We have a chance at a framework tender from a national postal operator. In their sorting halls people still lift cartons off mixed pallets by hand, and they want a floor-mounted four-axis arm that does it and puts the cartons on a conveyor a quarter turn away. It comes complete with a gripper that lifts closed cartons from the top. It must carry 80 kg at 2,400 mm reach, gripper included. Pallets are up to 1,200 x 1,000 mm, with stacks up to 1,500 mm above the floor. Cartons go up to 60 kg and 400 mm high. I want 450 an hour for cartons up to 30 kg; heavier ones may go slower. Plan on 200 arms a year.

The halls are indoors, with concrete floors and a lot of cardboard dust, so IP54. There is 380 V three-phase, with a mean draw of at most 7.5 kW, and shop air at 7 bar, at most 500 l/min. The arm must weigh under 800 kg so that their forklifts can place it, and what is bolted to the floor has to fit in 800 x 800 mm, sockets included. The control cabinet and the camera come from the integrator. Other suppliers will bid for later grippers, so the tool face has to be ISO 9409-1-100-6-M8.

They will ask what happens when things go wrong. A carton mustn't fall in a power cut, and if the air fails there must be time to set it down. If the control lets a main axis run past its range, the arm must stop itself without cracking a large piece, and their own fitters must be able to put it right in the hall. The same goes for any lead or hose that flexes. We are an ordinary machine builder: turning, milling, sheet metal, welding and paint in house, with foundries, forges, extruders, moulders, printing bureaus, gear cutters, rubber and electronics firms within reach.

The designer's answer:

**What the pallet and the payload demand**

1. **Reach and height.** I put the pallet's near edge 900 mm from the waist axis. The far corner carton of a 1,200 x 1,000 pallet is then centred about 1,800 mm out. The hardest places are that corner at the top of the stack, and the near row low down, where the arm folds most.

2. **Worst load.** This is 80 kg at full stretch. When someone presses the stop button, the drives may brake at 5 m/s² at most along the path.

**Where the reach comes from**

3. **Shoulder 420 mm in front of the waist axis, 680 mm up.** With the shoulder on the waist axis, the links would span the whole 2.4 m and the payload alone would load it with 80 x 9.81 x 2.4 = 1,884 N m. With the offset it is 80 x 9.81 x 1.99 = 1,562 N m, and the links are shorter. The price is a dead zone: folded to 35° between links, the wrist comes no nearer than 1,030 mm at shoulder height.

4. **Links of 960 and 1,043 mm.** At the elbow's limit of 165° they span 1,986 mm, so the flange reaches 2,406 mm. With the cups at 1,500 mm it still reaches about 2,040 mm.

5. **A one-sided lower arm.** It stands on the far side of both joints, and the forearm returns to the middle plane. The payload therefore hangs over the shoulder reducer's front bearing. The far side also gives free access to the output screws and room for the lead loops.

**Keeping the cartons level**

6. **A fifth servo, slaved to shoulder and elbow.** The alternative is a chain of parallelogram rods. At a 100 mm lever they would carry 290 / 0.1 = 2.9 kN through pivots that stand open in cardboard dust, with a rod beside each link. The servo drive is sealed, but level now depends on the controller.

7. **Its motor sits at the elbow.** On the wrist axis, a 138 mm motor behind the reducer would reach some 250 mm from the middle and could hit taller neighbouring cartons. A gear train (25, 47 and 35 teeth), a Ø25 shaft, a bevel gearbox and an 8 mm pitch belt lead to an 81:1 reducer, in all 81 x 35/25 = 113:1. Peak belt pull is 860 / (81 x 0.8) / 0.028 = 474 N, against some 900 allowed. The shaft's sliding square has 0.06 mm of play, which costs about 0.04 mm at the cups.

**Torque at each axis**

8. Rated torque is motor x ratio x 0.8, or the reducer's rating if that is lower.

| Axis | Motor and ratio | Rated / peak, N m | Needed at rest |
|---|---|---|---|
| Waist | 28 N m, 134:1 | 1,960 / 4,900 | none |
| Shoulder | 28 N m, 192.75:1 | 4,300 / 10,700 | about 3,760 |
| Elbow | 14.3 N m, 145:1 | 1,600 / 4,000 | about 1,585 |
| Levelling | 3.2 N m, 113:1 | 290 / 860 | depends on the carton's offset |
| Tool turn | 2.2 N m, 80:1 | 137 / 304 | none |

The holding torques are estimates that include the links. The elbow has almost no continuous margin at full stretch.

9. **Hollow waist, motor beside it.** A coaxial motor would block the middle. Gears of 26 and 100 teeth bring the drive in from 157.5 mm away, and the leads rise through a Ø70 bore. The reducer's bearing allows 8,820 N m of tilt, so the controller limits the ramps. With that tilt in its worst direction, the most loaded of the eight M20 anchors pulls 8,820 x √((0.200 / 0.441)² + (0.205 / 0.241)²) = 8.5 kN. An emergency stop may double that, so anchors and floor must be checked for 17 kN.

10. **Hollow tool drive.** A frameless motor, brake, encoder and strain wave reducer share one hollow shaft, because hose and tool lead go down the axis to a rotary union and must not twist. The output bearing allows 313 N m, which also limits the ramps.

**Iron below the elbow, aluminium beyond it**

11. Base, turntable and lower arm are ductile iron for stiffness. If the whole peak shoulder torque acted on the lower arm's slimmest section, about 260 cm³, the stress would be 10,700 / 260 = 41 MPa. Elbow housing, forearm and wrist are A356-T6. In iron they would weigh over 2.6 times as much, which the elbow can't carry. Their threads and walls depend on the foundry's T6 temper.

**Holding cardboard**

12. Sixty-six Ø35 bellows cups hold about 40 N each at 50 kPa, 2,640 N in all, against 589 N for a 60 kg carton. The outer row peels first. I estimate that a 400 mm high carton may be moved sideways at 2.7 m/s² if it weighs 68 kg, and at 9.7 if 30 kg, both with a factor of 2 on the outer row. A button stop at 5 m/s² uses up part of that factor: with 68 kg it asks about 28 N of an outer cup's 40. That leaves 1.4, so the stop ramp follows the carton's weight too, down to 2.7 m/s² at 68 kg on a straight path. In a quarter turn the pull toward the waist peaks at 1.57 times the ramp, so 2.7 in all leaves 2.7 / √(1 + 1.57²) = 1.45 m/s² along the path. The price is a longer stop: from the √(1.57 x 1.8 x 1.45) = 2.0 m/s of a quarter turn it takes at most 2.0 / 1.45 = 1.4 s, as the ramp may steepen while the arm slows. The drives are cut after 1.5 s. Each cup's valve shuts when uncovered. The ejectors suck without current, so a power cut leaves the carton held while air lasts.

**Running past the end**

13. Pins of quenched and tempered C45 stop the three main axes, and are meant to bend before a casting breaks. That isn't shown yet: the stress round their sockets, above all in the elbow's aluminium boss, must be worked out before release. The pins sit in sockets and are unscrewed afterwards. The shoulder pins are Ø36 and form a hinge at about 62 kN; the elbow's is Ø30, at about 48 kN. Their skin yields earlier, within reach of peak motor torque, so a pin that was leaned on hard must be checked too. At the forward stop, the shoulder's peak torque and the weight together, about 14.5 kN m, can even fold the pin, which gives way at 62 x 0.188 = 11.7 kN m.

**Leads that flex**

14. The trunk cable loops about the shoulder and elbow axes on the far side and runs inside the lower arm. Wrist leads end in four keyed plugs behind a cap, so they are renewed without opening the tool drive. Split grommets close round finished leads.

**Making 200 a year**

- Six sand castings: hollow shapes with inner bosses suit cores better than welding. They get draft, 3 mm stock and raised pads to face. Walls are mostly 8 to 16 mm, and the lower arm's hubs have 22 mm ribs that feed their rims.
- Gears in 16MnCr5: turned, hobbed, case-hardened and ground at their seats.
- Pins, hub, flange and ring: turned from bar.
- Lids, plates and gaskets: laser-cut. Hub covers are spun, the elbow hood is moulded.
- Manifolds: milled from plate.
- Bought: motors, reducers, bevel gearbox, belt, bearings, seals, ejectors, cups, rotary union, air unit, air panel and connectors.

**Putting it together**

1. Waist reducer and stop pin into the turntable, then turntable onto the base.
2. Waist stop, shoulder pins, waist motor, then shoulder reducer and motor.
3. Lower arm on, bolted through its open far side.
4. Elbow housing with its drive and stop pin.
5. Wrist built along its shaft, set between the forearm's cheeks, then reducer, trunnion and belt drive.
6. Forearm on, then levelling shaft, gears and motor.
7. Tool flange, gripper plate and union. The gripper is built on the bench and hung on by eight screws from above.
8. Boards, leads and covers; grease, set the zero marks, run in.

**Check against the brief**

- 80 kg at 2,400 mm: geometry met, 2,406 mm; the elbow's estimated 1,585 of 1,600 N m is to be tested.
- Pallet and 1,500 mm stack: met for cartons at least 260 mm deep in the near row, if each layer is cleared from the near side. With the cups at 1,900 mm, to lift a 400 mm carton over its neighbours, the reach falls to about 1,670 mm, so the far row can only be drawn out over cleared space.
- 450 an hour: to be tested. At 1.8 m out and 5 m/s², a quarter turn takes 2 x √(1.57 x 1.8 / 5) = 1.5 s, there and back 3 s, which leaves 5 of the 8 s for the strokes. With the pull toward the waist the cups see up to 5 x √(1 + 1.57²) = 9.3 m/s², close to the estimated 9.7 for 30 kg.
- 60 kg cartons: held with a factor of 4.5 straight up if the top covers all the cups, about 395 x 270 mm; sideways moves must be slow, to be tested.
- Mass under 800 kg: estimated at 686 kg, to be weighed.
- Floor space: met, about 610 x 675 mm with sockets, of 800 x 800.
- 7.5 kW mean: to be tested; the five motors are rated 13.5 kW together.
- Air: met, 2 x 210 = 420 l/min of 500.
- IP54: to be tested.
- ISO tool face: met. The guard tube ends 7 mm above the face, 1 mm clear of the 6 mm recess; if it ended 1 mm below the face, every later gripper would need an opening there. The rotary union's nose follows it up and is 21 mm thick, to clear the turning output hub, whose bore is 24 mm.
- Power cut: missed if the compressor stops too. Suction stays on while air lasts; to be tested. After that the carton falls, so a battery supply in the cabinet must let the arm set it down first. The waist's brake is kept small, but if it drops in at speed, its 16 x 134 = 2,140 N m still ask about 36 N of an outer cup's 40 with 68 kg. That is too close for an estimate, so the grip must be proved under that jolt before release, or the brake made smaller.
- Loss of air: met if the supply fails. The arm's own 0.7 l receiver lasts only 0.7 x (7 - 6) / 7 = 0.1 s, so an air panel with a pressure switch, a non-return valve and a 40 l receiver comes with the arm and hangs outside the fence; the model doesn't show it yet. At 420 l/min, or 7 l/s, it keeps the ejectors at 6 bar for 40 x (7 - 6) / 7 = 5.7 s. A heavy carton needs 2 x √(1.57 x 1.8 / 1.45) = 2.8 s for the quarter turn and about 1 s to be set down, 3.8 s in all. Missed if a hose bursts beyond the panel: that still drops the carton, so the cell must be fenced.
- Overrun and repair in the hall: replaceable pins are provided, and the crash is to be tested. Missed at the shoulder's forward stop if the drive keeps pushing at peak torque, because the pin then folds; the drive's torque must be cut there at once, not after the stop button's ramp, by a limit switch that works without the control.
- Flexing leads and hoses: each ends in a plug, coupling, terminal or lug; changing them in the hall is to be tested.

**Next steps**

1. Work out the limit switch. The arm must trip it in the 3° between the end of the shoulder's range and the pin, about 10 mm at the ear and 3 / 93 = 0.03 s at full speed, and it needs a lead of its own to the cabinet. The model below doesn't have it yet and isn't released before.
2. Before release too, check the anchors and the stress round the stop pins' sockets, as the castings may change, and prove the grip under the jolt of the waist's brake, as that brake may have to be smaller.
3. Settle battery supply, the limit switch's cut-off and the fence with the integrator, and have him set the stop ramp and wire the air panel's pressure switch to the cabinet, which must then have the carton set down, before a carton is lifted; they don't hold up the model.

design.py (build123d, millimetres) builds the pieces and their assembly, and ends with product, the parts list, where each made piece names the folder of its shop programs. Its other words: bodies: what moves as one, the first standing still; joins: how the copies of a body hold; joints: a tree, each at 0 in the pose drawn; couples: gears, screws, belts and cables; cables: drawn only; order: each copy with the way it comes from, and how far; show: about six seconds of the product at work; stands: false if it is held, hung or bolted down; mounted: what a wall, door or bench holds; yearly: how many are made in a year; spec: the ratings, loads, sizes and flows of such a product; drives: what moves each axis; tools: tool points with their payload. Part 1 of 6:

FILE: design.py
"""Four-axis depalletizing arm, 80 kg at 2,400 mm, with a slaved levelling servo and a cup gripper."""
import math
from collections import namedtuple
from functools import cache, partial

from build123d import *


# ---------------------------------------------------------------- Axes and pose
SHOULDER_OUT, SHOULDER_UP = 420, 680     # J2 from the waist axis and from the floor
LOWER_ARM = 960                          # J2 to J3
WRIST_OUT, WRIST_UP = 1020, 220          # levelling axis from J3, along and across the forearm
FLANGE_DROP = 205                        # tool flange under the levelling axis
BASE_TURN, LEAN, DIP = -5, 2.5, 11
STOP_ANGLE = 135                         # the waist's stop pin on the turntable
LEAN_RANGE, ELBOW_RANGE, OVERRUN = (-85, 40), (35, 165), 3     # lower arm from upright; between the links; on to the stops
FORE_LINE = math.degrees(math.atan2(WRIST_UP, WRIST_OUT))      # from J3 to the levelling axis
WAIST_POSE = STOP_ANGLE - 90 - BASE_TURN   # from the middle of its travel, where the pin is opposite the stop block

# ---------------------------------------------------------------- Shop practice
DRAFT, STOCK = 1.5, 3                    # sand castings: draft and machining stock
CAST_BEVEL = 1                           # what facing leaves of the bevel round a pad
PLAY, WIDE_PLAY = 0.04, 0.16             # come off every pilot and sliding seat; the wider where a dowel or clamp locates
PITCH = {3: 0.5, 4: 0.7, 5: 0.8, 6: 1, 8: 1.25, 10: 1.5, 12: 1.75, 16: 2, 20: 2.5}
CORE = {3: 2.5, 4: 3.3, 5: 4.2, 6: 5, 8: 6.8, 10: 8.5, 12: 10.2, 16: 14}
CLEAR = {3: 3.4, 4: 4.5, 5: 5.5, 6: 6.6, 8: 9, 10: 11, 12: 13.5, 16: 17.5, 20: 22}
HEAD = {3: 5.5, 4: 7, 5: 8.5, 6: 10, 8: 13, 10: 16, 12: 18, 16: 24}          # ISO 4762
KEY_AF = {3: 2.5, 4: 3, 5: 4, 6: 5, 8: 6, 10: 8, 12: 10, 16: 14}
KEYS = {17: (5, 2.3), 19: (6, 2.8), 24: (8, 3.3), 35: (10, 3.3)}   # DIN 6885: width, depth in the hub
TIGHT, PRESS = 0.01, 0.02                # k5 on a bearing's seat, N7 in its bore
GASKET, GASKET_GAP, SHEET, PLATE = 1, 0.8, 2, 3      # rubber, free and squeezed; lids
FOAM, FOAM_GAP, FOAM_SPACER = 6, 4, 10   # on a face that stays as cast: free, squeezed down to its spacers, their diameter
WASHERS = {8: (8.4, 16, 1.6), 12: (13, 24, 2.5)}                             # ISO 7089
THICK_WASHER, GREASE_THREAD, PORT_THREAD = (8.4, 21, 4), (10, 1), (16, 1.5)  # DIN 7349; M10 x 1; M16 x 1.5
BACKLASH, EDGE_BREAK = 0.1, 0.4
ZERO_MARK = (5, 3)                       # a pair across each joint lines up at its zero, to within one turn of the motor

# ---------------------------------------------------------------- Stop pins of shoulder and elbow
# Each stands in a socket and is hit on a sleeve at its tip. A crash bends it; it is then unscrewed by its cross hole and replaced.
# The shoulder's yields at 62 kN, 12 kN m on the joint; the stretched arm at full load and speed, 1.1 kJ with its rotor, bends it by 27 degrees.
# The elbow's yields at 48 kN, 6.3 kN m folded and 8.7 stretched, over the 5.2 of drive and weight; its 0.4 kJ bend it by 15 degrees.
Pin = namedtuple("Pin", "d seat free lever sleeve boss")     # lengths in and out of the socket, and up to the sleeve; across sleeve and boss
SHOULDER_PIN, ELBOW_PIN = Pin(36, 50, 80, 54, 46, 70), Pin(30, 50, 66, 40, 40, 60)
PIN_FOOT, PIN_RELIEF, PIN_HOLE = (12, 20), 4, 8              # its thread, the room for the thread's run-out, its cross hole
BUMPER_STRETCH = 1                                           # the sleeve's bore is so much smaller than its pin

# ---------------------------------------------------------------- Leads, and the split grommets that seal them
TRUNK_D, MOTOR_LEAD_D, ELBOW_LEAD_D, SMALL_LEAD_D, SIGNAL_D, ENCODER_LEAD_D = 20, 15, 10, 8, 8, 6
SUPPLY_HOSE_D, HOSE_D, VALVE_LEAD_D, THIN_D, STATOR_LEAD_D = 10, 8, 4.5, 4, 5
Entry = namedtuple("Entry", "cutout leads")     # the cut-out, which the plugs pass; x, y and diameter of each lead
WAIST_ENTRY = Entry((66, 66), [(15, 12, MOTOR_LEAD_D), (-11, -17, MOTOR_LEAD_D), (-16, 8, TRUNK_D), (21, -10, SIGNAL_D), (8, -22, THIN_D), (-2, 24, SUPPLY_HOSE_D), (2, -2, THIN_D)])
SHOULDER_ENTRY = Entry((56, 56), [(-14, 0, TRUNK_D), (4, 0, SIGNAL_D), (17, 0, SUPPLY_HOSE_D), (6, 16, THIN_D)])
ELBOW_ENTRY, HOOD_ENTRY = (Entry(SHOULDER_ENTRY.cutout, SHOULDER_ENTRY.leads[:count]) for count in (3, 2))
HOSE_ENTRY = Entry((28, 28), [(-4, 0, HOSE_D), (6, 0, THIN_D)])
LEVEL_MOTOR_ENTRY = Entry((36, 36), [(7, 0, SMALL_LEAD_D), (-9, 0, ENCODER_LEAD_D)])
ELBOW_MOTOR_ENTRY = Entry((36, 36), [(0, -7, ELBOW_LEAD_D), (0, 8, ENCODER_LEAD_D)])
WINDOW_ENTRY = Entry((80, 60), [(12, 16, ELBOW_LEAD_D), (0, 21, ENCODER_LEAD_D), (18, 0, SMALL_LEAD_D), (-11, 21, ENCODER_LEAD_D), (2, 6, SMALL_LEAD_D),
                                (-22, 18, THIN_D), (8, -12, VALVE_LEAD_D), (-14, -8, HOSE_D), (20, -18, 3)])     # under the elbow hood
# Keyed sockets on the lead plate, behind the wrist cap: thread, place, and the height, width and heading of the angled plug's barrel
Port = namedtuple("Port", "d at high barrel heading")
MOTOR_PORT, ENCODER_PORT = Port(17, (2, -11), 21, 14, 10), Port(12, (-14, 1), 19, 11, 105)
GRIPPER_PORT, AIR_PORT = Port(8, (-4.5, 15.5), 16, 7, 75), Port(14, (10.5, 7.5), 17, 12, 55)
WRIST_PORTS = {"Tool motor": MOTOR_PORT, "Tool encoder": ENCODER_PORT, "Gripper": GRIPPER_PORT, "Air": AIR_PORT}
PORT_PITCH, PORT_BACK, PORT_NUT, PORT_NOSE, PORT_BARREL = 1, 12, 3, 11, 20

Bolts = namedtuple("Bolts", "pcd count size")
Reducer = namedtuple("Reducer", "flange thick body back nose front out case_bolts out_bolts sleeve ratio")
WAIST = Reducer(347, 35, 280, 30, 62, 72, 250, Bolts(317, 12, 12), Bolts(200, 12, 16), 110, 34.86)
SHOULDER = Reducer(325, 30, 284, 38, 75, 90, 260, Bolts(304, 24, 12), Bolts(185, 12, 16), 55, 192.75)
ELBOW = Reducer(238, 24, 192, 30, 62, 74, 172, Bolts(217, 12, 10), Bolts(140, 12, 12), 40, 145)
LEVEL = Reducer(159, -16, 136, 20, 36, 45, 110, Bolts(148, 16, 6), Bolts(80, 8, 10), 20, 81)   # flange behind its seat; sealed at both ends
LEVEL_INPUT_BEARING, LEVEL_SEAL_ROOM, LEVEL_PORTS = (20, 32, 7), 6, [(-47, 0), (47, 0)]
TOOL = Reducer(138, 14, 113, 6, 36, 40, 84, Bolts(125, 8, 5), Bolts(62, 6, 8), 40, 80)
Plug = namedtuple("Plug", "behind d out way")    # behind the flange, across, out from the axis, the way that its barrel points
Motor = namedtuple("Motor", "flange thick across corner length brake cap cap_length pilot bolts shaft shaft_length plug encoder_plug")
LARGE = Motor(176, 18, 160, 178, 262, 55, 124, 42, 114.3, Bolts(200, 4, 12), 35, 65, Plug(114, 40, 108, (0, 0, 1)), Plug(243, 22, 78, (1, 0, 0)))
MEDIUM = Motor(130, 12, 116, 128, 185, 40, 108, 30, 110, Bolts(145, 4, 8), 24, 55, Plug(96, 28, 78, (1, 0, 0)), Plug(168, 20, 70, (1, 0, 0)))
SMALL = Motor(80, 8, 80, 80, 138, 30, 76, 24, 70, Bolts(90, 4, 5), 19, 35, Plug(64, 24, 58, (-1, 0, 0)), Plug(125, 16, 54, (-1, 0, 0)))
PLUG_BARREL, PILOT_RING = 34, (70, 2)    # the O-ring lies in the small motor's flange
PILOT, COLLAR = 3, 7                     # lengths of a motor's pilot and of its shaft's collar
END_WASHERS = {17: (25, 3.5, 5), 19: (25, 3.5, 5), 35: (45, 6, 6)}     # GN 184 for each shaft: across, thick, screw
SHAFT_THREADS, INPUT_SEAT = {19: 5, 24: 6, 35: 6}, 20                  # in each motor's shaft; seat of the screw in an input gear
INPUT_GAP = 3                            # at the end of each input gear: it runs clear of the carrier, and the grease passes to the outlet
O_RING, WAY_RING = 3, 16                 # the cord of the reducers' O-rings; the bore of the one round each grease way
BONDED_SEAL = (6.7, 10, 1)               # under the screw of each input gear
TIE_SCREWS = Bolts(152, 4, 8)            # on the large motors' brake ends

# ---------------------------------------------------------------- Base
FOOT, FOOT_R, FOOT_T, FOOT_PARTING = (610, 490), 90, 32, 26
ANCHORS = [(a * x, b * y) for x, y in ((265, 135), (200, 205)) for a in (1, -1) for b in (1, -1)]   # for M20
DRUM_R, DRUM_TOP, DRUM_WALL = 214, 330, 14
TABLE_Z = 335                            # underside of the turntable
DECK_TOP = TABLE_Z - WAIST.front
DECK_T, DECK_RING = 30, 68
BOX_W, BOX_H, BOX_TILT, BOX_OUT, BOX_WALL = 280, 178, 12, 402, 12
BOX_MOUTH, BOX_PLATE, BOX_PLATE_T = (224, 122), (268, 166), 4
BOX_SCREWS = [(x, y) for x in (-124, 0, 124) for y in (-73, 73)]
STOP_PAD_W, STOP_PAD_OUT, STOP_PAD_TOP = 144, 230, 312
STOP_Z, STOP_BLOCK, STOP_SINK, STOP_DOWEL = 282, (70, 60, 50), 18, (20, 40)
STOP_SCREWS = [(a * 22, b * 17) for a in (1, -1) for b in (1, -1)]
STOP_R, STOP_PIN_D, STOP_PIN_LENGTH, STOP_PIN_SEAT, STOP_LUG = 262, 36, 66, 40, (120, 76, 56)
BUFFER, BUFFER_AT, BUFFER_STUD = (40, 20), (0, 28), (8, 10)
SOCKET_FLANGE, SOCKET_CUTOUT, SOCKET_XS = (43, 113, 5), (35, 86), (-78, -14, 50)     # heavy connectors, size 16B
SOCKET_SCREWS = [(a * 16, b * 51.5) for a in (1, -1) for b in (1, -1)]
# Their modules, by the amperes of a contact: its diameter, and how many stand across and along
CONTACTS, MODULE_PITCH = {70: (6, 2, 1), 40: (4, 3, 1), 16: (2.5, 3, 2), 10: (1.6, 6, 2)}, 14.6
MAIN_MODULES, ARM_MODULES, SIGNAL_MODULES = (70, 70, 70, 10), (40, 16, 10, 10), (10, 10)
BUTTON_THREAD = (16, 1)
BUTTON_AT, EARTH_AT, BATTERY_AT, BATTERY_SCREWS = (95, 44), (95, -46), (95, 0), [(0, -17), (0, 17)]
# A clamp on two posts behind the sockets takes the pull and twist of all that rises through the waist but the supply hose
HARNESS_LANES = [(-88, MOTOR_LEAD_D), (-68, MOTOR_LEAD_D), (-14, TRUNK_D), (48, SIGNAL_D), (4, THIN_D), (-32, THIN_D)]
HARNESS_ENDS, HARNESS_Y, HARNESS_T, HARNESS_SQUEEZE = (-109, 68), 10, 15, 0.5
SADDLE_H, HARNESS_CAP_H, HARNESS_SCREW_XS = 36, 18, (-103, -46, 18, 61)
POST, POSTS = (13, 100), [(x, -15) for x in HARNESS_SCREW_XS[1:3]]
DECK_HOLES = [(x, y) for x in (-126, 126) for y in (-126, 126)]     # they hold the base on the router and are then plugged
WEEP_HOLES, WEEP_Z = (60, 120), 274                                  # lead water out of the reducer's well
GALLERY_Z, GALLERY_END, GALLERY_D, AIR_INLET_Z = 250, 78, 8, 130     # grease outlet under the waist reducer; compressed air
GUARD_D, GUARD_BORE, GUARD_COLLAR, GUARD_COLLAR_T, GUARD_TOP = 80, 70, 96, 6, 426
GUARD_RING, GUARD_REBATE = (90, 2), 1.6                                      # O-ring on its collar

# ---------------------------------------------------------------- Turntable
SKIRT_R, SKIRT_TOP, CONE_R, TABLE_TOP = 218, 386, 168, 432
# Along the leg, which leans 45 degrees from J2: lower and upper edge, far and near side, fullness, widest line
LEG = [(-190, -184, 202, 44, 186, (3, 6), 74), (90, -164, 234, 44, 186, (3, 6), 74), (190, -124, 249, 44, 184, (3, 6), 74),
       (300, -76, 252, 44, 178, (3, 6), 74), (410, -44, 250, 44, 170, (3, 6), 74), (610, -20, 244, 44, 158, (3, 6), 74)]
LEG_WALL, LEG_FOOT, LEG_BLEND, LEG_FLOOR, LEG_WINDOW, LEG_WINDOW_D = 16, 350, 20, 440, (-175, 570), 96
LEG_WEEP_AT, LEG_WEEP_D, LEG_WEEP_SINK = (-200, LEG_FLOOR + 3), 8, 12        # in the far wall, it leads water off the column's floor
# Two pins on the far side stop the lower arm: forward by its ear, back by its rear flank, for which the pin stands on a pedestal
SHOULDER_EAR_ANGLE, FORWARD_STOP_R, BACK_STOP_AT, SHOULDER_MARK = -73, 188, (208, 158), (170, -24)
PEDESTAL_Y, PEDESTAL_TOP, PEDESTAL_FOOT, PIN_BOSS_DEPTH = 50, (12, 60), (60, 64), 86     # between centres and across
LIFTING_THREAD, LIFTING_AT = 12, (-68, 879)                                  # on the barrel's crown
SHOULDER_SEAT, SHOULDER_MOTOR, SHOULDER_MOUTH = -40, -110, 276
WAIST_MODULE, WAIST_PINION, WAIST_WHEEL, WAIST_FACE = 2.5, 26, 100, 20
WAIST_CENTRES = WAIST_MODULE * (WAIST_PINION + WAIST_WHEEL) / 2
WAIST_MOTOR_ANGLE, WAIST_MOTOR_Z, WAIST_PAD_Z, WAIST_GEAR_Z = 64, 441, 390, 376
WAIST_MOTOR_RING = (125, O_RING)                                             # O-ring under the motor's flange, which shuts the gear room
WAIST_BEARING, WAIST_BEARING_Z = (100, 125, 13), 400                         # 6820
WAIST_SEAL, SHOULDER_SEAL, ELBOW_SEAL = (80, 100, 10), (55, 75, 10), (40, 55, 8)   # DIN 3760
CENTRE_BOLTS, CENTRE_SINK, CENTRE_PILOT = Bolts(156, 6, 6), 8, 96
TRAY, TRAY_AT, TRAY_Z, TRAY_WALL = (126, 140), (195, -12), (374, WAIST_MOTOR_Z), 13    # junction box at the rear
TRAY_FLOOR = 394
TRAY_SCREWS = [(a * 55, b * 62) for a in (1, -1) for b in (1, -1)]
GROOVE_R, GROOVES = (180, 204), [(88, 30, 403), (152, 168, 403), (320, 86, 384)]     # under the skirt: start, angle, roof
TABLE_EARTH_AT, LUG_T, LUG_SEAT = (-70, 132), 0.8, 38
SKIRT_LUGS, LUG_R = (-110, -87, 22), 219
SKIRT_BAND, SKIRT_BAND_SIZE = (-166, 42), (6, 32)                            # start and angle; proud and high
CABLE_PLATE, CABLE_PLATE_SCREWS, CABLE_WAY = (46, 84), [(-57, 0), (57, 0)], 72      # between centres, across

# ---------------------------------------------------------------- Lower arm
# Along the arm from J2: front and rear edge, near and far side, fullness, parting
ARM_PARTING = 136
ARM = [(-158, -160, 158, 88, 192, 7, ARM_PARTING), (160, -152, 138, 88, 190, 7, ARM_PARTING), (310, -132, 129, 88, 182, 7, ARM_PARTING),
       (515, -109, 114, 88, 176, 7, ARM_PARTING), (720, -98, 103, 88, 177, 7, ARM_PARTING), (840, -104, 110, 88, 186, 7, ARM_PARTING),
       (1094, -134, 134, 88, 190, 7, ARM_PARTING)]
ARM_WALL, ARM_SKIRT_Y, ARM_SKIRT_R = 10, 10, 154
SHOULDER_FLOOR, ELBOW_FLOOR, ELBOW_SINK = 30, 22, 12     # under the output screws, whose heads at the elbow are sunk below the trunk
ELBOW_RIM_Y = 87                         # faced, 3 clear of the elbow reducer's screws
HUB_RIM_Y, HUB_RIM_R, HUB_MOUTH = 197, 127, 218
HUB_SCREWS, HUB_DOME, HUB_FLAT = Bolts(236, 6, 6), 42, 100
CLAMP, CLAMP_LANES, CLAMP_Y, CLAMP_ZS = (64, 14, 26), (-17, 11, 24), 146, (68, LOWER_ARM - 88)     # trunk clamps in both hubs
CLAMP_POST, ARM_EARTH_AT = 28, (0, 45)
FEED_RIB, FEED_RIB_ANGLES = (100, 160, 22), range(45, 360, 90)              # in both hubs, they feed the cover's rim as it freezes: ends from the axis, thickness
# The ears that meet the stop pins: their ends from the axis, thickness and near face
SHOULDER_EAR, ELBOW_EAR, ELBOW_MARK_R = (120, 204, 40, 14), (106, 196, 40, 100), 160
FLANK_PAD, FLANK_PAD_Y = (80, 56), 130   # inside the front flank, which meets the elbow's pin when the arm folds
ARM_LUG_R, ARM_LUG_ANGLE = 212, -21
ARM_HOLES, ARM_PLUG, ARM_PLUG_Y = [(x, z) for z in (395, 655) for x in (2, 26)], (8, 8), (89, 175)     # shut by set screws

# ---------------------------------------------------------------- Elbow housing
ELBOW_SEAT, ELBOW_MOTOR, ELBOW_MOUTH, ELBOW_MOUTH_Y, ELBOW_HUB_R = 50, -5, 186, -70, 122
# Forward from J3: lower and upper edge, near and far side, fullness, parting
NECK = [(20, -112, 378, -62, 46, 5, 0), (130, -64, 379, -64, 60, 5, 0), (220, 2, 380, -64, 62, 5, 0), (310, 78, 366, -63, 62, 5, 0), (370, 146, 350, -62, 61, 4.5, 0), (432, 194, 342, -60, 60, 4, 0)]
NECK_WALL = 10
ROOT_X, ROOT_Z, ROOT_R, ROOT_FLANGE, ROOT_SPIGOT, ROOT_BORE = -445, 276, 99, 22, 120, 98
ROOT_SCREWS = [(84 * math.cos(math.radians(a)), 84 * math.sin(math.radians(a))) for a in (-28, 0, 28, 152, 180, 208)]
ROOT_DOWEL = [(0, -80)]
CASE_FRONT, CASE_BACK, CASE_FLOOR = -165, -112, -149                         # gear case
LEVEL_MODULE, LEVEL_PINION, LEVEL_IDLER, LEVEL_WHEEL, LEVEL_FACE = 2, 25, 47, 35, 16
SHAFT_Z, TRAIN_ANGLE, GEAR_X = 305, 24, -144
SHAFT_D, SHAFT_END, SHAFT_KEY = 25, 17, 25
SHAFT_TIP, SHAFT_SQUARE, SHAFT_NOSE = (16, 30), 12, (8, 6)                   # a square with a pointed nose slides in the bevel gearbox
SQUARE_PLAY = 0.06                                                           # comes off its flats: a sliding fit, in which the gearbox steadies the shaft's far end
SHAFT_SEAL, SHAFT_GUARD, SHAFT_BOSS = (25, 35, 7), (30, 1), 50               # DIN 3760; the tube that keeps the leads off the shaft
ELBOW_STOP_R, ELBOW_STOP_ANGLE, ELBOW_STOP_Y = 180, 156, 60                  # the pin's boss runs from wall to wall
IDLER_OUT = LEVEL_MODULE * (LEVEL_WHEEL + LEVEL_IDLER) / 2
PINION_OUT = IDLER_OUT + LEVEL_MODULE * (LEVEL_IDLER + LEVEL_PINION) / 2
SHAFT_BEARING, IDLER_BEARING, KEEPER_X = (20, 42, 12), (15, 35, 11), -162    # 6004 and 6202
KEEPER, KEEPER_SCREWS = (66, 36), Bolts(54, 3, 4)
AIR_X, AIR_Y, AIR_Z = -198, 22, 381      # the gripper's air service unit
AIR_SCREWS, AIR_FOOT, REGULATORS = [(-62, 0), (62, 0)], 10, (-44, 62)
KNOB_LEANS = (-10, 8)
HOOD_AT, HOOD, HOOD_Y, HOOD_DEPTH, HOOD_WALL = (-262, 274), (200, 164), 66, 126, 2.5   # junction box on the far side
HOOD_SCREWS, HOOD_FOOT, HOOD_ARCH = [(a * 91, b * 40) for a in (1, -1) for b in (1, -1)], 4, (18, 4)
HOOD_BAY_R, HOOD_CORNER_R = 3.5, HOOD_WALL / 2                               # round the screws' bays, and in every inside corner
HOOD_ENTRY_AT, HOSE_ENTRY_AT = (50, -12), (-42, -38)
TERMINAL_SCREWS, TERMINAL_FOOT, SPACER, HOOD_EARTH_AT = [(0, -36), (0, 36)], 5, 8, (52, 46)
HOOD_WINDOW_AT, HOOD_BOARD_AT, TERMINAL_AT, WINDOW_BUSH = (-36, -30), (-22, 40), (46, -20), 6
HOOD_WINDOW = [size - 2 * STOCK for size in WINDOW_ENTRY.cutout]             # as cast
SIDE_PAD, SIDE_PAD_AT = (112, 66), (-180, 62)
LEAD_AT, ELBOW_LEAD_AT, CASE_PORT_X = (-250, 184), (26, 199), -130           # motor leads in the near and the rear wall; grease ports
SIDE_SCREWS = [(-40, 0), (40, 0)]                                            # for accessories

# ---------------------------------------------------------------- Forearm
# Forward from J3: lower and upper edge, near and far side, fullness, parting
FORE = [(448, 258, 398, -152, 152, 10, 0), (560, 255, 400, -150, 150, 10, 0), (705, 242, 397, -145, 145, 10, 0), (840, 207, 373, -138, 138, 10, 0),
        (950, 157, 336, -131, 131, 10, 0), (1020, 136, 298, -127, 127, 10, 0)]
FORE_WALL, CHEEK_R, CHEEK_OUT, CHEEK_IN, FORK_ROOT = 8, 99, 132, 76, -772
FORK_PAD, FORK_PAD_AT = (44, 34, 12), (-896, 268)                             # inside the far cheek
BRIDGE_X, BRIDGE = -463, (42, 18)        # in the root: the second seat of the shaft's guard tube, across and long
CAP_D, CAP_T, CAP_SEAT, CAP_MOUTH, CAP_SCREWS = 152, 5, -127, 122, Bolts(137, 4, 5)
WRIST_BEARING, WRIST_BEARING_Y, WRIST_FLOAT = (70, 90, 10), -80, 1           # 6814: it floats on the trunnion, the reducer locates the wrist
TRUNNION_SCREWS, TRUNNION_BORE, TRUNNION_PILOT, TRUNNION_FLANGE = Bolts(57, 4, 5), 44, 5, 3
LEAD_PLATE, WRIST_EARTH_AT = 68, (0, -TRUNNION_SCREWS.pcd / 2)               # on the trunnion
LEVEL_SEAT, BELT_RIM, BELT_FLOOR, BELT_Y = 92, 147, 104, 116                 # in the far cheek
BELT_LENGTH, BELT_PITCH, BELT_WIDTH, PULLEY_TEETH = 840, 8, 20, 22           # GT3 8M: good for some 900 N, and the peak torque pulls 475
BELT_CENTRES = (BELT_LENGTH - BELT_PITCH * PULLEY_TEETH) / 2
BELT_ANGLE = math.degrees(math.asin((SHAFT_Z - WRIST_UP) / BELT_CENTRES))
BEVEL_X = BELT_CENTRES * math.cos(math.radians(BELT_ANGLE)) - WRIST_OUT
BEVEL_D, BEVEL_FLANGE, BEVEL_THICK, BEVEL_SCREWS, BELT_ROOM = 64, 84, 8, Bolts(76, 4, 4), 86
BELT_TAKE_UP = 2                         # the bevel gearbox slides so far along its shaft to tension the belt
PULLEY_Y, PULLEY_LENGTH, PULLEY_D, LEVEL_SINK = 114, 24, BELT_PITCH * PULLEY_TEETH / math.pi - 1.37, 13

# ---------------------------------------------------------------- Wrist
WRIST_HALF, WRIST_HUB_R, WRIST_DISC_R, WRIST_BARREL_R, WRIST_ROOM = 70, 53, 69, 70, 44
WRIST_END, TOOL_SEAT, TOOL_PILOT, WRIST_DATUM = -123, -135, 100, 12          # the bearing shield lies between the two faces
# The tool drive inside it
STATOR, STATOR_Z, STATOR_SCREWS = (85, 52, 32), -80, Bolts(79, 4, 3)         # outside, bore, length; upper end
BRAKE, BRAKE_Z, BRAKE_SCREWS = (72, 24), -55, Bolts(64, 3, 3)
ENCODER, ENCODER_Z, ENCODER_SCREWS = (56, 9), -45, Bolts(49, 3, 3)
# The rotor runs between two bearings: the 6806 locates it, and the 6807 floats in the shield, just above the wave generator
TOOL_BEARING, TOOL_BEARING_Z, SHIELD_BEARING, SHIELD_BEARING_Z, SHIELD_BOSS = (30, 42, 7), -36, (35, 47, 7), -120, 56
# The rotor shaft hangs by its head on the 6806; one nut clamps all that it carries against the inner ring
ROTOR_HEAD, ROTOR_SEAT, ROTOR_FLAT, ROTOR_BORE, ROTOR_END = (33, 3), 28, 13, 18, -166     # the flat from the axis
ROTOR_THREAD, ROTOR_THREAD_LENGTH, ROTOR_NUT, ROTOR_NUT_Z = (25, 1.5), 12, (38, 7), -148  # KM5
ROTOR_SPACER, ROTOR_SPACER_ZS = (34, 3), (-54, -78)
# The gear's grease is shut in by a lip seal in the shield and one in the output hub, and by an O-ring at each of its faces
SHIELD_SEAL, SHIELD_RECESS, SPLINE_RING, SHIELD_PORTS, SHIELD_PLUG = (37, 47, 4), 9, (104, 2), (135, 315), (6, 6)
HUB_SEAL, HUB_RING, HUB_BOSS, HUB_BORE, HUB_D, ROTOR_LAND = (22, 28, 4), (44, 2), (35, 15), 24, 85, 10
TOOL_RECESS, WAVE_WIDTH = (50, 6), 12
# The guard tube stands still in the wrist, and holds the core of the gripper's rotary union by a notch; hose and lead don't twist
TOOL_GUARD, TOOL_GUARD_TOP, TOOL_GUARD_END, GUARD_WEB, GUARD_NOTCH = (16, 1), -18, -198, 30, (5, 5)     # it ends 1 above the flange's recess
HOSE_LANE, LEAD_LANE = (2.3, 0), (-4.1, 0)
# The tool's face is ISO 9409-1-100-6-M8: six M8, a 63 H7 recess and one 8 H7 pin hole
FLANGE_D, FLANGE_T, FLANGE_BORE, FLANGE_BOLTS, FLANGE_RECESS = 125, 20, 40, Bolts(100, 6, 8), (63, 6)
FLANGE_SINK, FLANGE_PIN, FLANGE_PIN_AT = 15, 8, (0, FLANGE_BOLTS.pcd / 2)

# ---------------------------------------------------------------- Gripper
GRIP, GRIP_T, TUBE, TUBE_WALL = (400, 280), 8, 60, 4
GRIP_SLOT, GRIP_SLOT_Y = (90, 14), 92
MANIFOLD_W, MANIFOLD_T, MANIFOLD_Y, LID_T = 134, 20, 73, 4
MANIFOLD_SCREWS, MANIFOLD_SINK = [(a * 162, b * 22) for a in (1, -1) for b in (1, -1)], 2.5
LID_SCREWS = [(x, y) for x in (-90, 90) for y in (-59, 59)]
# The cups seal 0.053 m2. Their working vacuum is 50 kPa, at which the ejectors still draw 2.2 l/min a cup: 40 N a cup, 2,650 N in all.
# The outer row is the first to peel. With a factor of 2 on it, a carton 400 high may be moved sideways at 2.7 m/s2 if it weighs 68 kg, and
# at 9.7 if 30 kg. The controller sets the moves by the carton's weight and height and by the vacuum that it measures before lifting.
CUP_D, CUP_H, CUP_STEM, CUP_PITCH, CUP_ROWS, CUP_COUNT = 35, 27, 8, 36, (-44, 0, 44), 11
CHANNEL_W, CHANNEL_DEPTH, PORT_AT = 14, 10, (-90, CUP_ROWS[-1])
UNION, UNION_FLANGE, UNION_SCREWS, UNION_CORE, UNION_NOSE = (56, 50), (76, 4), Bolts(66, 4, 4), 28, (21, 28)     # under the plate
UNION_OUTLET_Z, UNION_SOCKET_Z, FITTING = -18, -38, (14, 8)                  # to each side; a push-in fitting, across and long
EJECTOR, EJECTOR_FOOT, EJECTOR_RING = (90, 22, 44), (40, 4.5), (16, 2)       # one on each manifold
EJECTOR_INLET, EJECTOR_SOCKET, SILENCER_AT = (0, 34), (34, 20), (-33, 13)    # along and up its sides
EJECTOR_SCREWS = [(a * 20, b * 15.5) for a in (1, -1) for b in (1, -1)]
CRUSH_SLEEVE = 12                                                            # across its flats

# ---------------------------------------------------------------- Junction boards
BOARD, BOARD_T, BOARD_HOLES = (90, 70), 1.6, [(a * 40, b * 30) for a in (1, -1) for b in (1, -1)]
TRUNK_IN, TRUNK_OUT, ENCODER_SOCKETS = (-16, 24), (18, 24), [(-24, 2), (0, 2), (24, 2)]
TRAY_ENTRY_AT = (4, 13)                  # its leads stand over the board's sockets
TRAY_ENTRY = Entry((72, 46), [(x - TRAY_ENTRY_AT[0], y - TRAY_ENTRY_AT[1], d) for (x, y), d in zip((TRUNK_IN, ENCODER_SOCKETS[1], TRUNK_OUT, ENCODER_SOCKETS[2]), (SIGNAL_D, ENCODER_LEAD_D) * 2)])

# ---------------------------------------------------------------- Where the links stand
BASE_AT = Rot(0, 0, BASE_TURN)
LOWER_AT = Location((-SHOULDER_OUT, 0, SHOULDER_UP), (0, LEAN, 0))
FORE_AT = Location((LOWER_AT * Pos(0, 0, LOWER_ARM)).position, (0, -DIP, 0))
WRIST_AT = Location((FORE_AT * Pos(-WRIST_OUT, 0, WRIST_UP)).position)


# ---------------------------------------------------------------- Faces, patterns and plain features
PX, NX, PY, NY, PZ, NZ = (1, 0, 0), (-1, 0, 0), (0, 1, 0), (0, -1, 0), (0, 0, 1), (0, 0, -1)


def up(z, x=0, y=0, turn=0):
    return Plane((x, y, z), polar(1, turn), (0, 0, 1))


def down(z, x=0, y=0, turn=0):
    return Plane((x, y, z), polar(1, turn), (0, 0, -1))


def far(y, x=0, z=0, turn=0):
    return Plane((x, y, z), (polar(1, turn)[0], 0, polar(1, turn)[1]), (0, 1, 0))


def near(y, x=0, z=0):
    return Plane((x, y, z), (1, 0, 0), (0, -1, 0))


def back(x, y=0, z=0, turn=0):
    return Plane((x, y, z), (0, *polar(1, turn)), (1, 0, 0))


def front(x, y=0, z=0, turn=0):
    return Plane((x, y, z), (0, *polar(-1, turn)), (-1, 0, 0))


def outward(radius, angle, z):
    """On a drum about z."""
    return Plane((*polar(radius, angle), z), (0, 0, 1), (*polar(1, angle), 0))


def round_about(radius, angle, y, x=0, z=0):
    """On a hub about y."""
    c, s = polar(1, angle)
    return Plane((x + radius * c, y, z + radius * s), (0, 1, 0), (c, 0, s))


def polar(radius, angle):
    return radius * math.cos(math.radians(angle)), radius * math.sin(math.radians(angle))


def ring(bolts, half=True):
    """The points of a bolt circle, straddling its x axis unless half is False."""
    return [polar(bolts.pcd / 2, (k + half / 2) * 360 / bolts.count) for k in range(bolts.count)]


def shifted(points, by):
    return [(x + by[0], y + by[1]) for x, y in points]


def spots(at, points):
    return [at.location * Pos(*p) for p in points]


def turned(profile, at=Plane.XY):
    """The solid that a profile of (radius, z) sweeps about the normal of at."""
    return at.location * Solid.revolve(Face(Wire.make_polygon([(r, 0, z) for r, z in profile])), 360, Axis.Z)


def oblong(width, height, corner):
    face = Face.make_rect(width, height)
    return face.fillet_2d(corner, face.vertices())


def stadium(length, d):
    """A slot from the origin along x."""
    r = d / 2
    return Face(Wire([Edge.make_line((0, -r), (length, -r)), Edge.make_three_point_arc((length, -r), (length + r, 0), (length, r)),
                      Edge.make_line((length, r), (0, r)), Edge.make_three_point_arc((0, r), (-r, 0), (0, -r))]))


def slot(length, d):
    """The same about the origin."""
    return stadium(length, d).moved(Pos(-length / 2, 0))


def entry_outline(entry, grow=0):
    """The cut-out for a split grommet."""
    long, wide = entry.cutout
    return slot(long - wide, wide + 2 * grow) if long > wide else Face(Wire.make_circle(wide / 2 + grow))


def boss(at, d, height, edge=0, draft=DRAFT):
    """A round cast boss that rises from at, d across at its top, with draft and a rounded edge."""
    solid = Solid.make_cone(d / 2 + height * math.tan(math.radians(draft)), d / 2, height)
    return at.location * (solid.fillet(edge, [solid.edges().sort_by(Axis.Z)[-1]]) if edge else solid)


def pad(at, size, corner, height, edge=0, draft=DRAFT):
    """The same with a rounded oblong outline, size at its top."""
    grow = height * math.tan(math.radians(draft))
    solid = Solid.make_loft([oblong(size[0] + 2 * g, size[1] + 2 * g, corner + g).outer_wire().moved(Pos(0, 0, z)) for g, z in ((grow, 0), (0, height))], True)
    return at.location * (solid.fillet(edge, solid.edges().group_by(Axis.Z)[-1]) if edge else solid)


def bevelled(solid, toward, stock=STOCK):
    """A pad that is to be faced, with a cast bevel at that end: the cut runs out on it and leaves no square edge."""
    return solid.chamfer(stock + CAST_BEVEL, None, solid.faces().sort_by(Axis((0, 0, 0), toward))[-1].edges())


# Machined features, each sunk into the plane "at". A seat of no depth faces off the stock above it.
Seat = namedtuple("Seat", "name at d depth lead above island", defaults=(0, 0, STOCK + 1, 0))
Slot = namedtuple("Slot", "name at length d depth above", defaults=(STOCK + 1,))
Holes = namedtuple("Holes", "name at points d depth kind thread above pitch point", defaults=("drill", 0, 0, 0, 140))
JIG_POINT = 118     # of the twist drills that are used in a jig


def tapped(name, at, points, size, grip, above=0):
    """Blind threads for screws that go in by grip."""
    thread = grip + 2 * PITCH[size]
    return Holes(name, at, points, size, thread + 2 * PITCH[size], "tap", thread, above)


def tapped_through(name, at, points, size, thick, fine=0):
    pitch = fine or PITCH[size]
    return Holes(name, at, points, size, thick + 4 * pitch, "tap", thick + 2.5 * pitch, 0, fine)


def grease_port(name, at, points, thick):
    return tapped_through(name, at, points, GREASE_THREAD[0], thick, GREASE_THREAD[1])


def spot_faced(name, at, points, d, above=STOCK + 1):
    return Holes(name, at, points, d, 0, "spot", 0, above)


def ring_seat(name, at, inside, cord):
    """The groove for an O-ring in a milled face, which squeezes it by a fifth."""
    return Seat(name, at, inside + 2.8 * cord, 0.8 * cord, EDGE_BREAK, 0, inside - PLAY)


def zero_mark(at, point=(0, 0)):
    return Holes("zero mark", at, [point], *ZERO_MARK, above=1, point=JIG_POINT)


def pin_socket(at, pin, face):
    floor = at.offset(-pin.seat)
    return [Seat("face round the stop pin", at, face), Seat("pilot of the stop pin", at, pin.d, pin.seat, 1, 0),
            Holes("run-out of the stop pin's thread", floor, [(0, 0)], PIN_FOOT[0] + 0.5, PIN_RELIEF, "spot"), tapped("stop pin", floor, [(0, 0)], *PIN_FOOT)]


def drill_for(f):
    return (f.d - f.pitch if f.pitch else CORE[f.d]) if f.kind == "tap" else round(f.d - (0.2 if f.d <= 13 else 0.5), 1) if f.kind == "ream" else f.d


def cutters(feature):
    """The solids that a machined feature takes away."""
    f = feature
    if isinstance(f, Slot):
        return [f.at.location * Solid.extrude(stadium(f.length, f.d).moved(Pos(0, 0, -f.depth)), (0, 0, f.depth + f.above))]
    r, top = f.d / 2, f.above + 0.01
    if isinstance(f, Seat) and f.island:
        inner = [(f.island / 2, -f.depth), (f.island / 2, -f.lead), (f.island / 2 - f.lead, 0), (f.island / 2 - f.lead, top)]
        return [turned([*inner, (r, top), (r, -f.depth)], f.at)]
    if isinstance(f, Seat):
        wall = [(r, -f.lead), (r + f.lead, 0), (r + f.lead, top)] if f.lead else [(r, top)]
        return [turned([(0, top), (0, -f.depth), (r, -f.depth), *wall], f.at)]
    tip = drill_for(f) / 2
    point = 0 if f.kind == "spot" else tip / math.tan(math.radians(f.point / 2))
    wall = {"tap": [(tip, -f.thread), (r, -f.thread), (r, top)], "ream": [(r, -f.depth), (r, top)], "sink": [(r, r - f.thread / 2), (f.thread / 2, 0), (f.thread / 2, top)]}.get(f.kind, [(r, top)])
    hole = turned([(0, top), (0, -f.depth - point), (tip, -f.depth), *wall])
    return [hole.moved(spot) for spot in spots(f.at, f.points)]


def machined(blank, features):
    with BuildPart(mode=Mode.PRIVATE) as part:
        add(blank)
        for feature in features:
            add(cutters(feature), mode=Mode.SUBTRACT)
    return part.part

# ---------------------------------------------------------------- Lofted bodies
def section(x, y0, y1, z0, z1, n, mid, slope):
    """The outline across X at x: y0 to y1 wide at height mid, z0 to z1 high. n: 2 an ellipse, 10 nearly square, (above, below). Both halves lean in from mid by the draft."""
    y, half, edges = (y0 + y1) / 2, (y1 - y0) / 2, []
    for high, power, way in ((z1 - mid, n[0], 1), (z0 - mid, n[1], -1)):
        full, lean = (2 ** (-1 / power) - 0.707) / 0.23, min(slope * abs(high), 0.6 * half)
        a, b = 0.4 + 0.6 * full, 0.785 + 0.215 * full
        quarter = [(u * (half - lean * v), v * high) for u, v in ((1, 0), (1, a), (b, b), (a, 1), (0, 1))]
        edges.append(Edge.make_bezier(*((x, y + way * u, mid + v) for u, v in quarter)))
        edges.append(Edge.make_bezier(*((x, y - way * u, mid + v) for u, v in quarter[::-1])))
    return Wire(edges)


def rounded(row, depth, fullness):
    """Rows that close an end over depth, round in side view; across it, fullness 2 is a dome and 6 nearly a drum."""
    x, y0, y1, z0, z1, n, mid = row
    y, out = (y0 + y1) / 2, []
    for f in (0.12, 0.2, 0.3, 0.4, 0.5, 0.6, 0.7, 0.8, 0.87, 0.93, 0.97, 0.99, 1):
        g = (1 - (1 - f * f) ** (fullness / 2)) ** (1 / fullness)
        out.append((x + depth * (1 - math.sqrt(1 - f * f)), y + (y0 - y) * f, y + (y1 - y) * f, mid + (z0 - mid) * g, mid + (z1 - mid) * g, n, mid))
    return out


def even(rows):
    """Rows at even steps, on curves that pass through the given ones and never overshoot them."""
    flat = [(*r[:5], *(r[5] if isinstance(r[5], tuple) else (r[5], r[5])), r[6]) for r in rows]
    steps = [math.hypot(b[0] - a[0], max(abs(v - u) for u, v in zip(a[1:5], b[1:5]))) for a, b in zip(flat, flat[1:])]
    rates = [[(v - u) / h for u, v in zip(a, b)] for a, b, h in zip(flat, flat[1:], steps)]
    slopes = [rates[0], *([2 * p * q / (p + q) if p * q > 0 else 0 for p, q in zip(a, b)] for a, b in zip(rates, rates[1:])), rates[-1]]
    out, count = [], min(max(round(sum(steps) / 30), 12), 44)
    for i in range(count):
        s, k = i * sum(steps) / (count - 1), 0
        while k < len(steps) - 1 and s > steps[k]:
            s, k = s - steps[k], k + 1
        t, h = s / steps[k], steps[k]
        r = [(1 + 2 * t) * (1 - t) ** 2 * a + t * (1 - t) ** 2 * h * p + t * t * (3 - 2 * t) * b + t * t * (t - 1) * h * q for a, b, p, q in zip(flat[k], flat[k + 1], slopes[k], slopes[k + 1])]
        out.append((*r[:5], (r[5], r[6]), r[7]))
    return out


def lofted(rows, at, wall=0, start=None, end=None, fade=None):
    """A smooth solid along X of the plane at, through rows (x, y0, y1, z0, z1, n, mid). start, end: (depth, fullness) rounds that end. With wall: the room inside.
    fade: between these two x the crease along the parting runs out."""
    if wall:
        slope = lambda k, i: (rows[min(k + 1, len(rows) - 1)][i] - rows[max(k - 1, 0)][i]) / (rows[min(k + 1, len(rows) - 1)][0] - rows[max(k - 1, 0)][0])
        rows = [(r[0], *(r[i] + wall * math.hypot(1, slope(k, i)) * (1 if i % 2 else -1) for i in range(1, 5)), *r[5:]) for k, r in enumerate(rows)]
    for way, how in ((1, start), (-1, end)):
        first, rest = (rows[0], rows[1:]) if way > 0 else (rows[-1], rows[-2::-1])
        first = (first[0] + way * wall, *first[1:])
        rows = ((rounded(first, way * (how[0] - wall), how[1]) if how else [first]) + rest)[::way]
    crease = lambda x: min(max((fade[1] - x) / (fade[1] - fade[0]), 0), 1) if fade else 1
    return Solid.make_loft([at * section(*r, math.tan(math.radians(DRAFT + 0.5)) * crease(r[0])) for r in even(rows)])


# ---------------------------------------------------------------- Base
BOX_FACE = Plane(Plane((0, -BOX_OUT, FOOT_T), (1, 0, 0), (0, -polar(1, BOX_TILT)[0], polar(1, BOX_TILT)[1])).location * Pos(0, BOX_H / 2))
STOP_FACE = Plane(near(-STOP_PAD_OUT, 0, STOP_PAD_TOP).location * Rot(-1.1, 0, 0) * Pos(0, STOP_Z - STOP_PAD_TOP))
on_drum = lambda angle, z: outward(DRUM_R + (DRUM_TOP + STOCK - z) * math.tan(math.radians(1.1)), angle, z)
GALLERY_FACE, AIR_INLET_FACE = on_drum(90, GALLERY_Z), on_drum(90, AIR_INLET_Z)
DECK_EARTH_FACE = down(DECK_TOP - DECK_RING, 0, -WAIST.out_bolts.pcd / 2, 90)


@cache
def base_outside():
    with BuildPart() as base:
        grow = (FOOT_PARTING + STOCK - FOOT_T + FOOT_PARTING) * math.tan(math.radians(DRAFT))
        add([pad(down(FOOT_PARTING), FOOT, FOOT_R, FOOT_PARTING + STOCK), pad(up(FOOT_PARTING), (FOOT[0] + 2 * grow, FOOT[1] + 2 * grow), FOOT_R + grow, FOOT_T - FOOT_PARTING, 3)])
        add(boss(up(FOOT_T), 2 * DRUM_R, DRUM_TOP + STOCK - FOOT_T, 0, 1.1))
        fillet(base.edges().filter_by(GeomType.CIRCLE).filter_by(lambda e: DRUM_R < e.radius < DRUM_R + 10 and abs(e.center().Z - FOOT_T) < 0.01), 12)
        # Connector box, tilted up, and the pad for the waist stop above it
        box = pad(Plane(BOX_FACE.location * Pos(0, -BOX_H / 2, -120 - 3) * Rot(-90, 0, 0)), (BOX_W - 6, 246), 8, BOX_H, 6, 1.1)
        box = box.split(BOX_FACE, Keep.BOTTOM)
        add([box.split(Plane.XY.offset(FOOT_PARTING)), box & pad(down(FOOT_PARTING, 0, -BOX_OUT + 100), (BOX_W - 4, 300), 8, FOOT_PARTING + STOCK)])
        add(pad(up(FOOT_T + 100, 0, 40 - STOP_PAD_OUT), (STOP_PAD_W, 80), 12, STOP_PAD_TOP - FOOT_T - 100, 8, 1.1))
        # Well for the waist reducer
        add(boss(down(DRUM_TOP + 5), 2 * (DRUM_R - DRUM_WALL - 2), DRUM_TOP + 5 - DECK_TOP - 6, 10, 2), mode=Mode.SUBTRACT)
        add(boss(down(DECK_TOP + 7), WAIST.out - 8, 7 - STOCK, 0, 10), mode=Mode.SUBTRACT)
    return base.part


@cache
def base_room():
    with BuildPart() as room:
        add(boss(up(-STOCK - 1), 2 * (DRUM_R - DRUM_WALL), DECK_TOP - DECK_T + STOCK - 1, 14, 1.1))
        add(boss(down(DECK_TOP), WAIST.out_bolts.pcd + 34, DECK_RING + STOCK), mode=Mode.SUBTRACT)     # ring for the carrier's screws
        add(boss(up(DECK_TOP - DECK_RING - 10), WAIST.out_bolts.pcd - 44, DECK_RING + 10 - DECK_T, 8, 3))
        add(boss(up(DECK_TOP - DECK_T - 10), GUARD_BORE + 4, DECK_T + 20, 0, 2))
        add(pad(BOX_FACE.offset(-250), BOX_MOUTH, 14, 250 + 8).split(Plane.XY.offset(BOX_WALL)))
    return room.part


@cache
def base_casting():
    return base_outside() - base_room()

def base_features():
    under, deck = down(DECK_TOP - DECK_RING), up(DECK_TOP + 6)
    return [
        Seat("foot", down(0), 760),
        Seat("ring under the deck", under, WAIST.out_bolts.pcd + 44),
        Seat("top of the drum", up(DRUM_TOP), 2 * DRUM_R + 10),
        Seat("pilot of the waist carrier", deck, WAIST.out, 6, 1, 1),
        Holes("carrier screw holes", up(DECK_TOP), ring(WAIST.out_bolts), CLEAR[16], DECK_RING + 1),
        Seat("seat of the guard tube", up(DECK_TOP), GUARD_COLLAR, GUARD_COLLAR_T, 0.5, 0),
        *(Seat("seat of an anchor's washer", up(FOOT_T, *at), 40, 2, 0.5, 1) for at in ANCHORS),
        Holes("anchor holes", up(FOOT_T - 2), ANCHORS, CLEAR[20], FOOT_T, "sink", CLEAR[20] + 1),
        grease_port("deck holes", deck, DECK_HOLES, DECK_T + 8),
        *(Holes("weep holes", on_drum(angle, WEEP_Z), [(0, 0)], 8, 2 * DRUM_WALL, above=1) for angle in WEEP_HOLES),
        Holes("way to the grease gallery", up(DECK_TOP), [(0, GALLERY_END)], GALLERY_D, DECK_TOP - GALLERY_Z),
        Holes("grease gallery", GALLERY_FACE, [(0, 0)], PORT_THREAD[0], DRUM_R - GALLERY_END + 6, "tap", 16, 1, PORT_THREAD[1], JIG_POINT),
        tapped_through("air inlet", AIR_INLET_FACE, [(0, 0)], PORT_THREAD[0], DRUM_WALL + 3, PORT_THREAD[1]),
        tapped("earth screw", DECK_EARTH_FACE, [(0, 0)], 6, 9),
        zero_mark(on_drum(0, DRUM_TOP - 8)),
        tapped("stop block", STOP_FACE, STOP_SCREWS, 12, 18),
        Holes("stop dowel", STOP_FACE, [(0, 0)], STOP_DOWEL[0], STOP_DOWEL[1] / 2 + 2, "ream", point=JIG_POINT),
        tapped("connector plate", BOX_FACE, BOX_SCREWS, 6, 11),
    ]


@cache
def make_base():
    return machined(base_casting(), base_features())


# ---------------------------------------------------------------- Turntable with its shoulder column
J2 = (-SHOULDER_OUT, SHOULDER_UP)
LEG_LINE = Plane((J2[0], 0, J2[1]), (1, 0, -1), (0, -1, 0))
WAIST_MOTOR_AT = polar(WAIST_CENTRES, WAIST_MOTOR_ANGLE)
WAIST_MOTOR_FACE = up(WAIST_MOTOR_Z, *WAIST_MOTOR_AT, WAIST_MOTOR_ANGLE)
TRAY_FACE, TRAY_SEAT = up(TRAY_Z[1], *TRAY_AT), up(TRAY_FLOOR + 6, *TRAY_AT, 90)
WAIST_NIPPLE, WAIST_PLUG, SHOULDER_NIPPLE, SHOULDER_PLUG, ELBOW_NIPPLE = [polar(108, 125)], [polar(104, -5)], [(0, 108)], [(0, -108)], [(0, 78)]
GEAR_ROOM_R, SHOULDER_WAY, STOP_PIN_AT = 132, SHOULDER_SEAL[1] - 7, polar(STOP_R, STOP_ANGLE)
STOP_LUG_TOP = TABLE_Z - STOCK + STOP_LUG[2]
FORWARD_STOP_ANGLE, BACK_STOP_ANGLE = SHOULDER_EAR_ANGLE - LEAN_RANGE[0] + OVERRUN, 90 - LEAN_RANGE[1] - OVERRUN
FORWARD_STOP = Plane(far(SHOULDER_SEAT, *J2, FORWARD_STOP_ANGLE).location * Pos(FORWARD_STOP_R, -(SHOULDER_EAR[2] + SHOULDER_PIN.sleeve) / 2))
BACK_STOP = Plane(far(PEDESTAL_Y, *J2, BACK_STOP_ANGLE).location * Pos(*BACK_STOP_AT))
LEG_ENDS = dict(start=(-LEG[0][0], 3), end=(130, 2), fade=(90, 250))


def pedestal():
    """It widens toward its root in the way that the arm pushes."""
    ends = [stadium(*size).outer_wire().moved(Pos(0, 0, z) * Rot(0, 0, 90)) for size, z in ((PEDESTAL_FOOT, -PEDESTAL_Y - LEG[0][6]), (PEDESTAL_TOP, STOCK))]
    return BACK_STOP.location * bevelled(Solid.make_loft(ends, True), PZ)


def skirt_grooves():
    """The hollows that keep the skirt's wall thin."""
    section = lambda roof: Face(Wire.make_polygon([(GROOVE_R[0] - 1, 0, TABLE_Z - 10), (GROOVE_R[1] + 1, 0, TABLE_Z - 10), (GROOVE_R[1], 0, min(roof, SKIRT_TOP - 8)), (GROOVE_R[0], 0, roof)]))
    return [Solid.revolve(section(roof), angle + 1, Axis.Z).rotate(Axis.Z, start - 0.5) for start, angle, roof in GROOVES]


def motor_well():
    return boss(far(-200, *J2), SHOULDER_MOUTH - 4, 200 + SHOULDER_MOTOR - STOCK, 8)


@cache
def turntable_outside():
    low = TABLE_Z - STOCK
    with BuildPart() as table:
        with BuildSketch(Plane.XZ) as disc:
            Polygon((0, low), (SKIRT_R + 1, low), (SKIRT_R, SKIRT_TOP), (CONE_R, TABLE_TOP + STOCK), (0, TABLE_TOP + STOCK), align=None)
            fillet(disc.vertices().filter_by(lambda v: v.Y == SKIRT_TOP or v.X == CONE_R), 12)
        revolve(axis=Axis.Z)
        # The column blends into the disc, except where the cable plate lies
        add(lofted(LEG, LEG_LINE, **LEG_ENDS).split(Plane.XY.offset(LEG_FOOT)))
        fillet(table.edges().filter_by(GeomType.BSPLINE).filter_by(lambda e: e.bounding_box().max.Z < TABLE_TOP + STOCK + 1), LEG_BLEND)
        add(drafted(up(TABLE_TOP + STOCK), slot(CABLE_PLATE[0], CABLE_PLATE[1] + 2), LEG_BLEND), mode=Mode.SUBTRACT)
        # Pad of the waist motor, junction box, band and lugs on the skirt, and the lug of the stop pin
        add(bevelled(pad(WAIST_MOTOR_FACE.offset(WAIST_PAD_Z - WAIST_MOTOR_Z), (LARGE.flange + 4,) * 2, 16, WAIST_MOTOR_Z + STOCK - WAIST_PAD_Z), PZ))
        add(pad(up(TRAY_Z[0], *TRAY_AT), TRAY, 12, TRAY_Z[1] + STOCK - TRAY_Z[0]))
        proud, high = SKIRT_R + SKIRT_BAND_SIZE[0], low + SKIRT_BAND_SIZE[1]
        band = Face(Wire.make_polygon([(SKIRT_R - 4, 0, low), (proud + 1, 0, low), (proud, 0, high - 4), (SKIRT_R - 4, 0, high + 2)]))
        add(Solid.revolve(band, SKIRT_BAND[1], Axis.Z).rotate(Axis.Z, SKIRT_BAND[0]))
        add([boss(up(low, *polar(LUG_R, a)), 28, 44, 4) for a in SKIRT_LUGS])
        add(pad(up(low, *polar(STOP_R + STOP_PIN_D - STOP_LUG[0] / 2, STOP_ANGLE), STOP_ANGLE), STOP_LUG[:2], 30, STOP_LUG[2], 5))
        # The shoulder's barrel, and the seats of its stop pins
        add(bevelled(boss(far(-70, *J2), SHOULDER.flange + 12, 70 + SHOULDER_SEAT + STOCK), PY))
        add([bevelled(boss(FORWARD_STOP.offset(-26), SHOULDER_PIN.boss - 2, 26 + STOCK), PY), pedestal()])
        # Room in the junction box, with posts for the board
        add(pad(down(TRAY_Z[1] + STOCK + 1, *TRAY_AT), (TRAY[0] - 2 * TRAY_WALL - 4, TRAY[1] - 2 * TRAY_WALL - 4), 12, TRAY_Z[1] + STOCK + 1 - TRAY_FLOOR, 4), mode=Mode.SUBTRACT)
        add([boss(Plane(spot), 12, 7 + STOCK, 0, 5) for spot in spots(TRAY_SEAT.offset(-7), BOARD_HOLES)])
        add(skirt_grooves(), mode=Mode.SUBTRACT)
        # Wells for the waist gears, and for the shoulder's motor and reducer
        add(turned([(0, TABLE_Z - 10), (WAIST.body / 2 - STOCK + 1, TABLE_Z - 10), (WAIST.body / 2 - STOCK, TABLE_Z + WAIST.back), (GEAR_ROOM_R + 1, TABLE_Z + WAIST.back + 4), (GEAR_ROOM_R, WAIST_BEARING_Z),
                    (CABLE_WAY / 2 + 1, WAIST_BEARING_Z), (CABLE_WAY / 2, TABLE_TOP + 10), (0, TABLE_TOP + 10)]), mode=Mode.SUBTRACT)
        add(boss(down(WAIST_MOTOR_Z + 10, *WAIST_MOTOR_AT), 76, WAIST_MOTOR_Z + 10 - WAIST_GEAR_Z + 5, 3, 1.2), mode=Mode.SUBTRACT)
        add(boss(down(WAIST_GEAR_Z, *WAIST_MOTOR_AT), 54, 21, 3), mode=Mode.SUBTRACT)
        add(motor_well(), mode=Mode.SUBTRACT)
        add(boss(near(SHOULDER_SEAT + 10, *J2), SHOULDER.body - 2 * STOCK - 2, SHOULDER.back + 12 - STOCK, 2), mode=Mode.SUBTRACT)
    return table.part


@cache
def column_room():
    with BuildPart() as room:
        add(lofted(LEG, LEG_LINE, LEG_WALL, **LEG_ENDS).split(Plane.XY.offset(LEG_FLOOR)))
        # Round the barrel it leaves the reducer's seat, the web, and the wall of the motor's well but for a way for the leads
        seat, wall = SHOULDER.flange / 2 + 28, SHOULDER_MOUTH / 2 + 12
        add(turned([(0, 0), (seat, 0), (seat, 72), (wall, 80), (wall, 12 - SHOULDER_MOTOR), (0, 12 - SHOULDER_MOTOR)], near(0, *J2)), mode=Mode.SUBTRACT)
        add(boss(near(-100, *J2), 2 * wall - 1, 100, 0, 0.1).split(Plane(LEG_LINE.from_local_coords((70, 0, 0)), z_dir=-LEG_LINE.x_dir)), mode=Mode.SUBTRACT)
        add(boss(Plane(FORWARD_STOP.location * Rot(180, 0, 0)), SHOULDER_PIN.boss, PIN_BOSS_DEPTH, 8), mode=Mode.SUBTRACT)
        add(boss(down(LIFTING_AT[1], J2[0], LIFTING_AT[0]), 2.5 * LIFTING_THREAD, 40), mode=Mode.SUBTRACT)
        add(boss(near(-30, *LEG_WINDOW), LEG_WINDOW_D, 50))
    return room.part


@cache
def turntable_casting():
    return turntable_outside() - column_room()
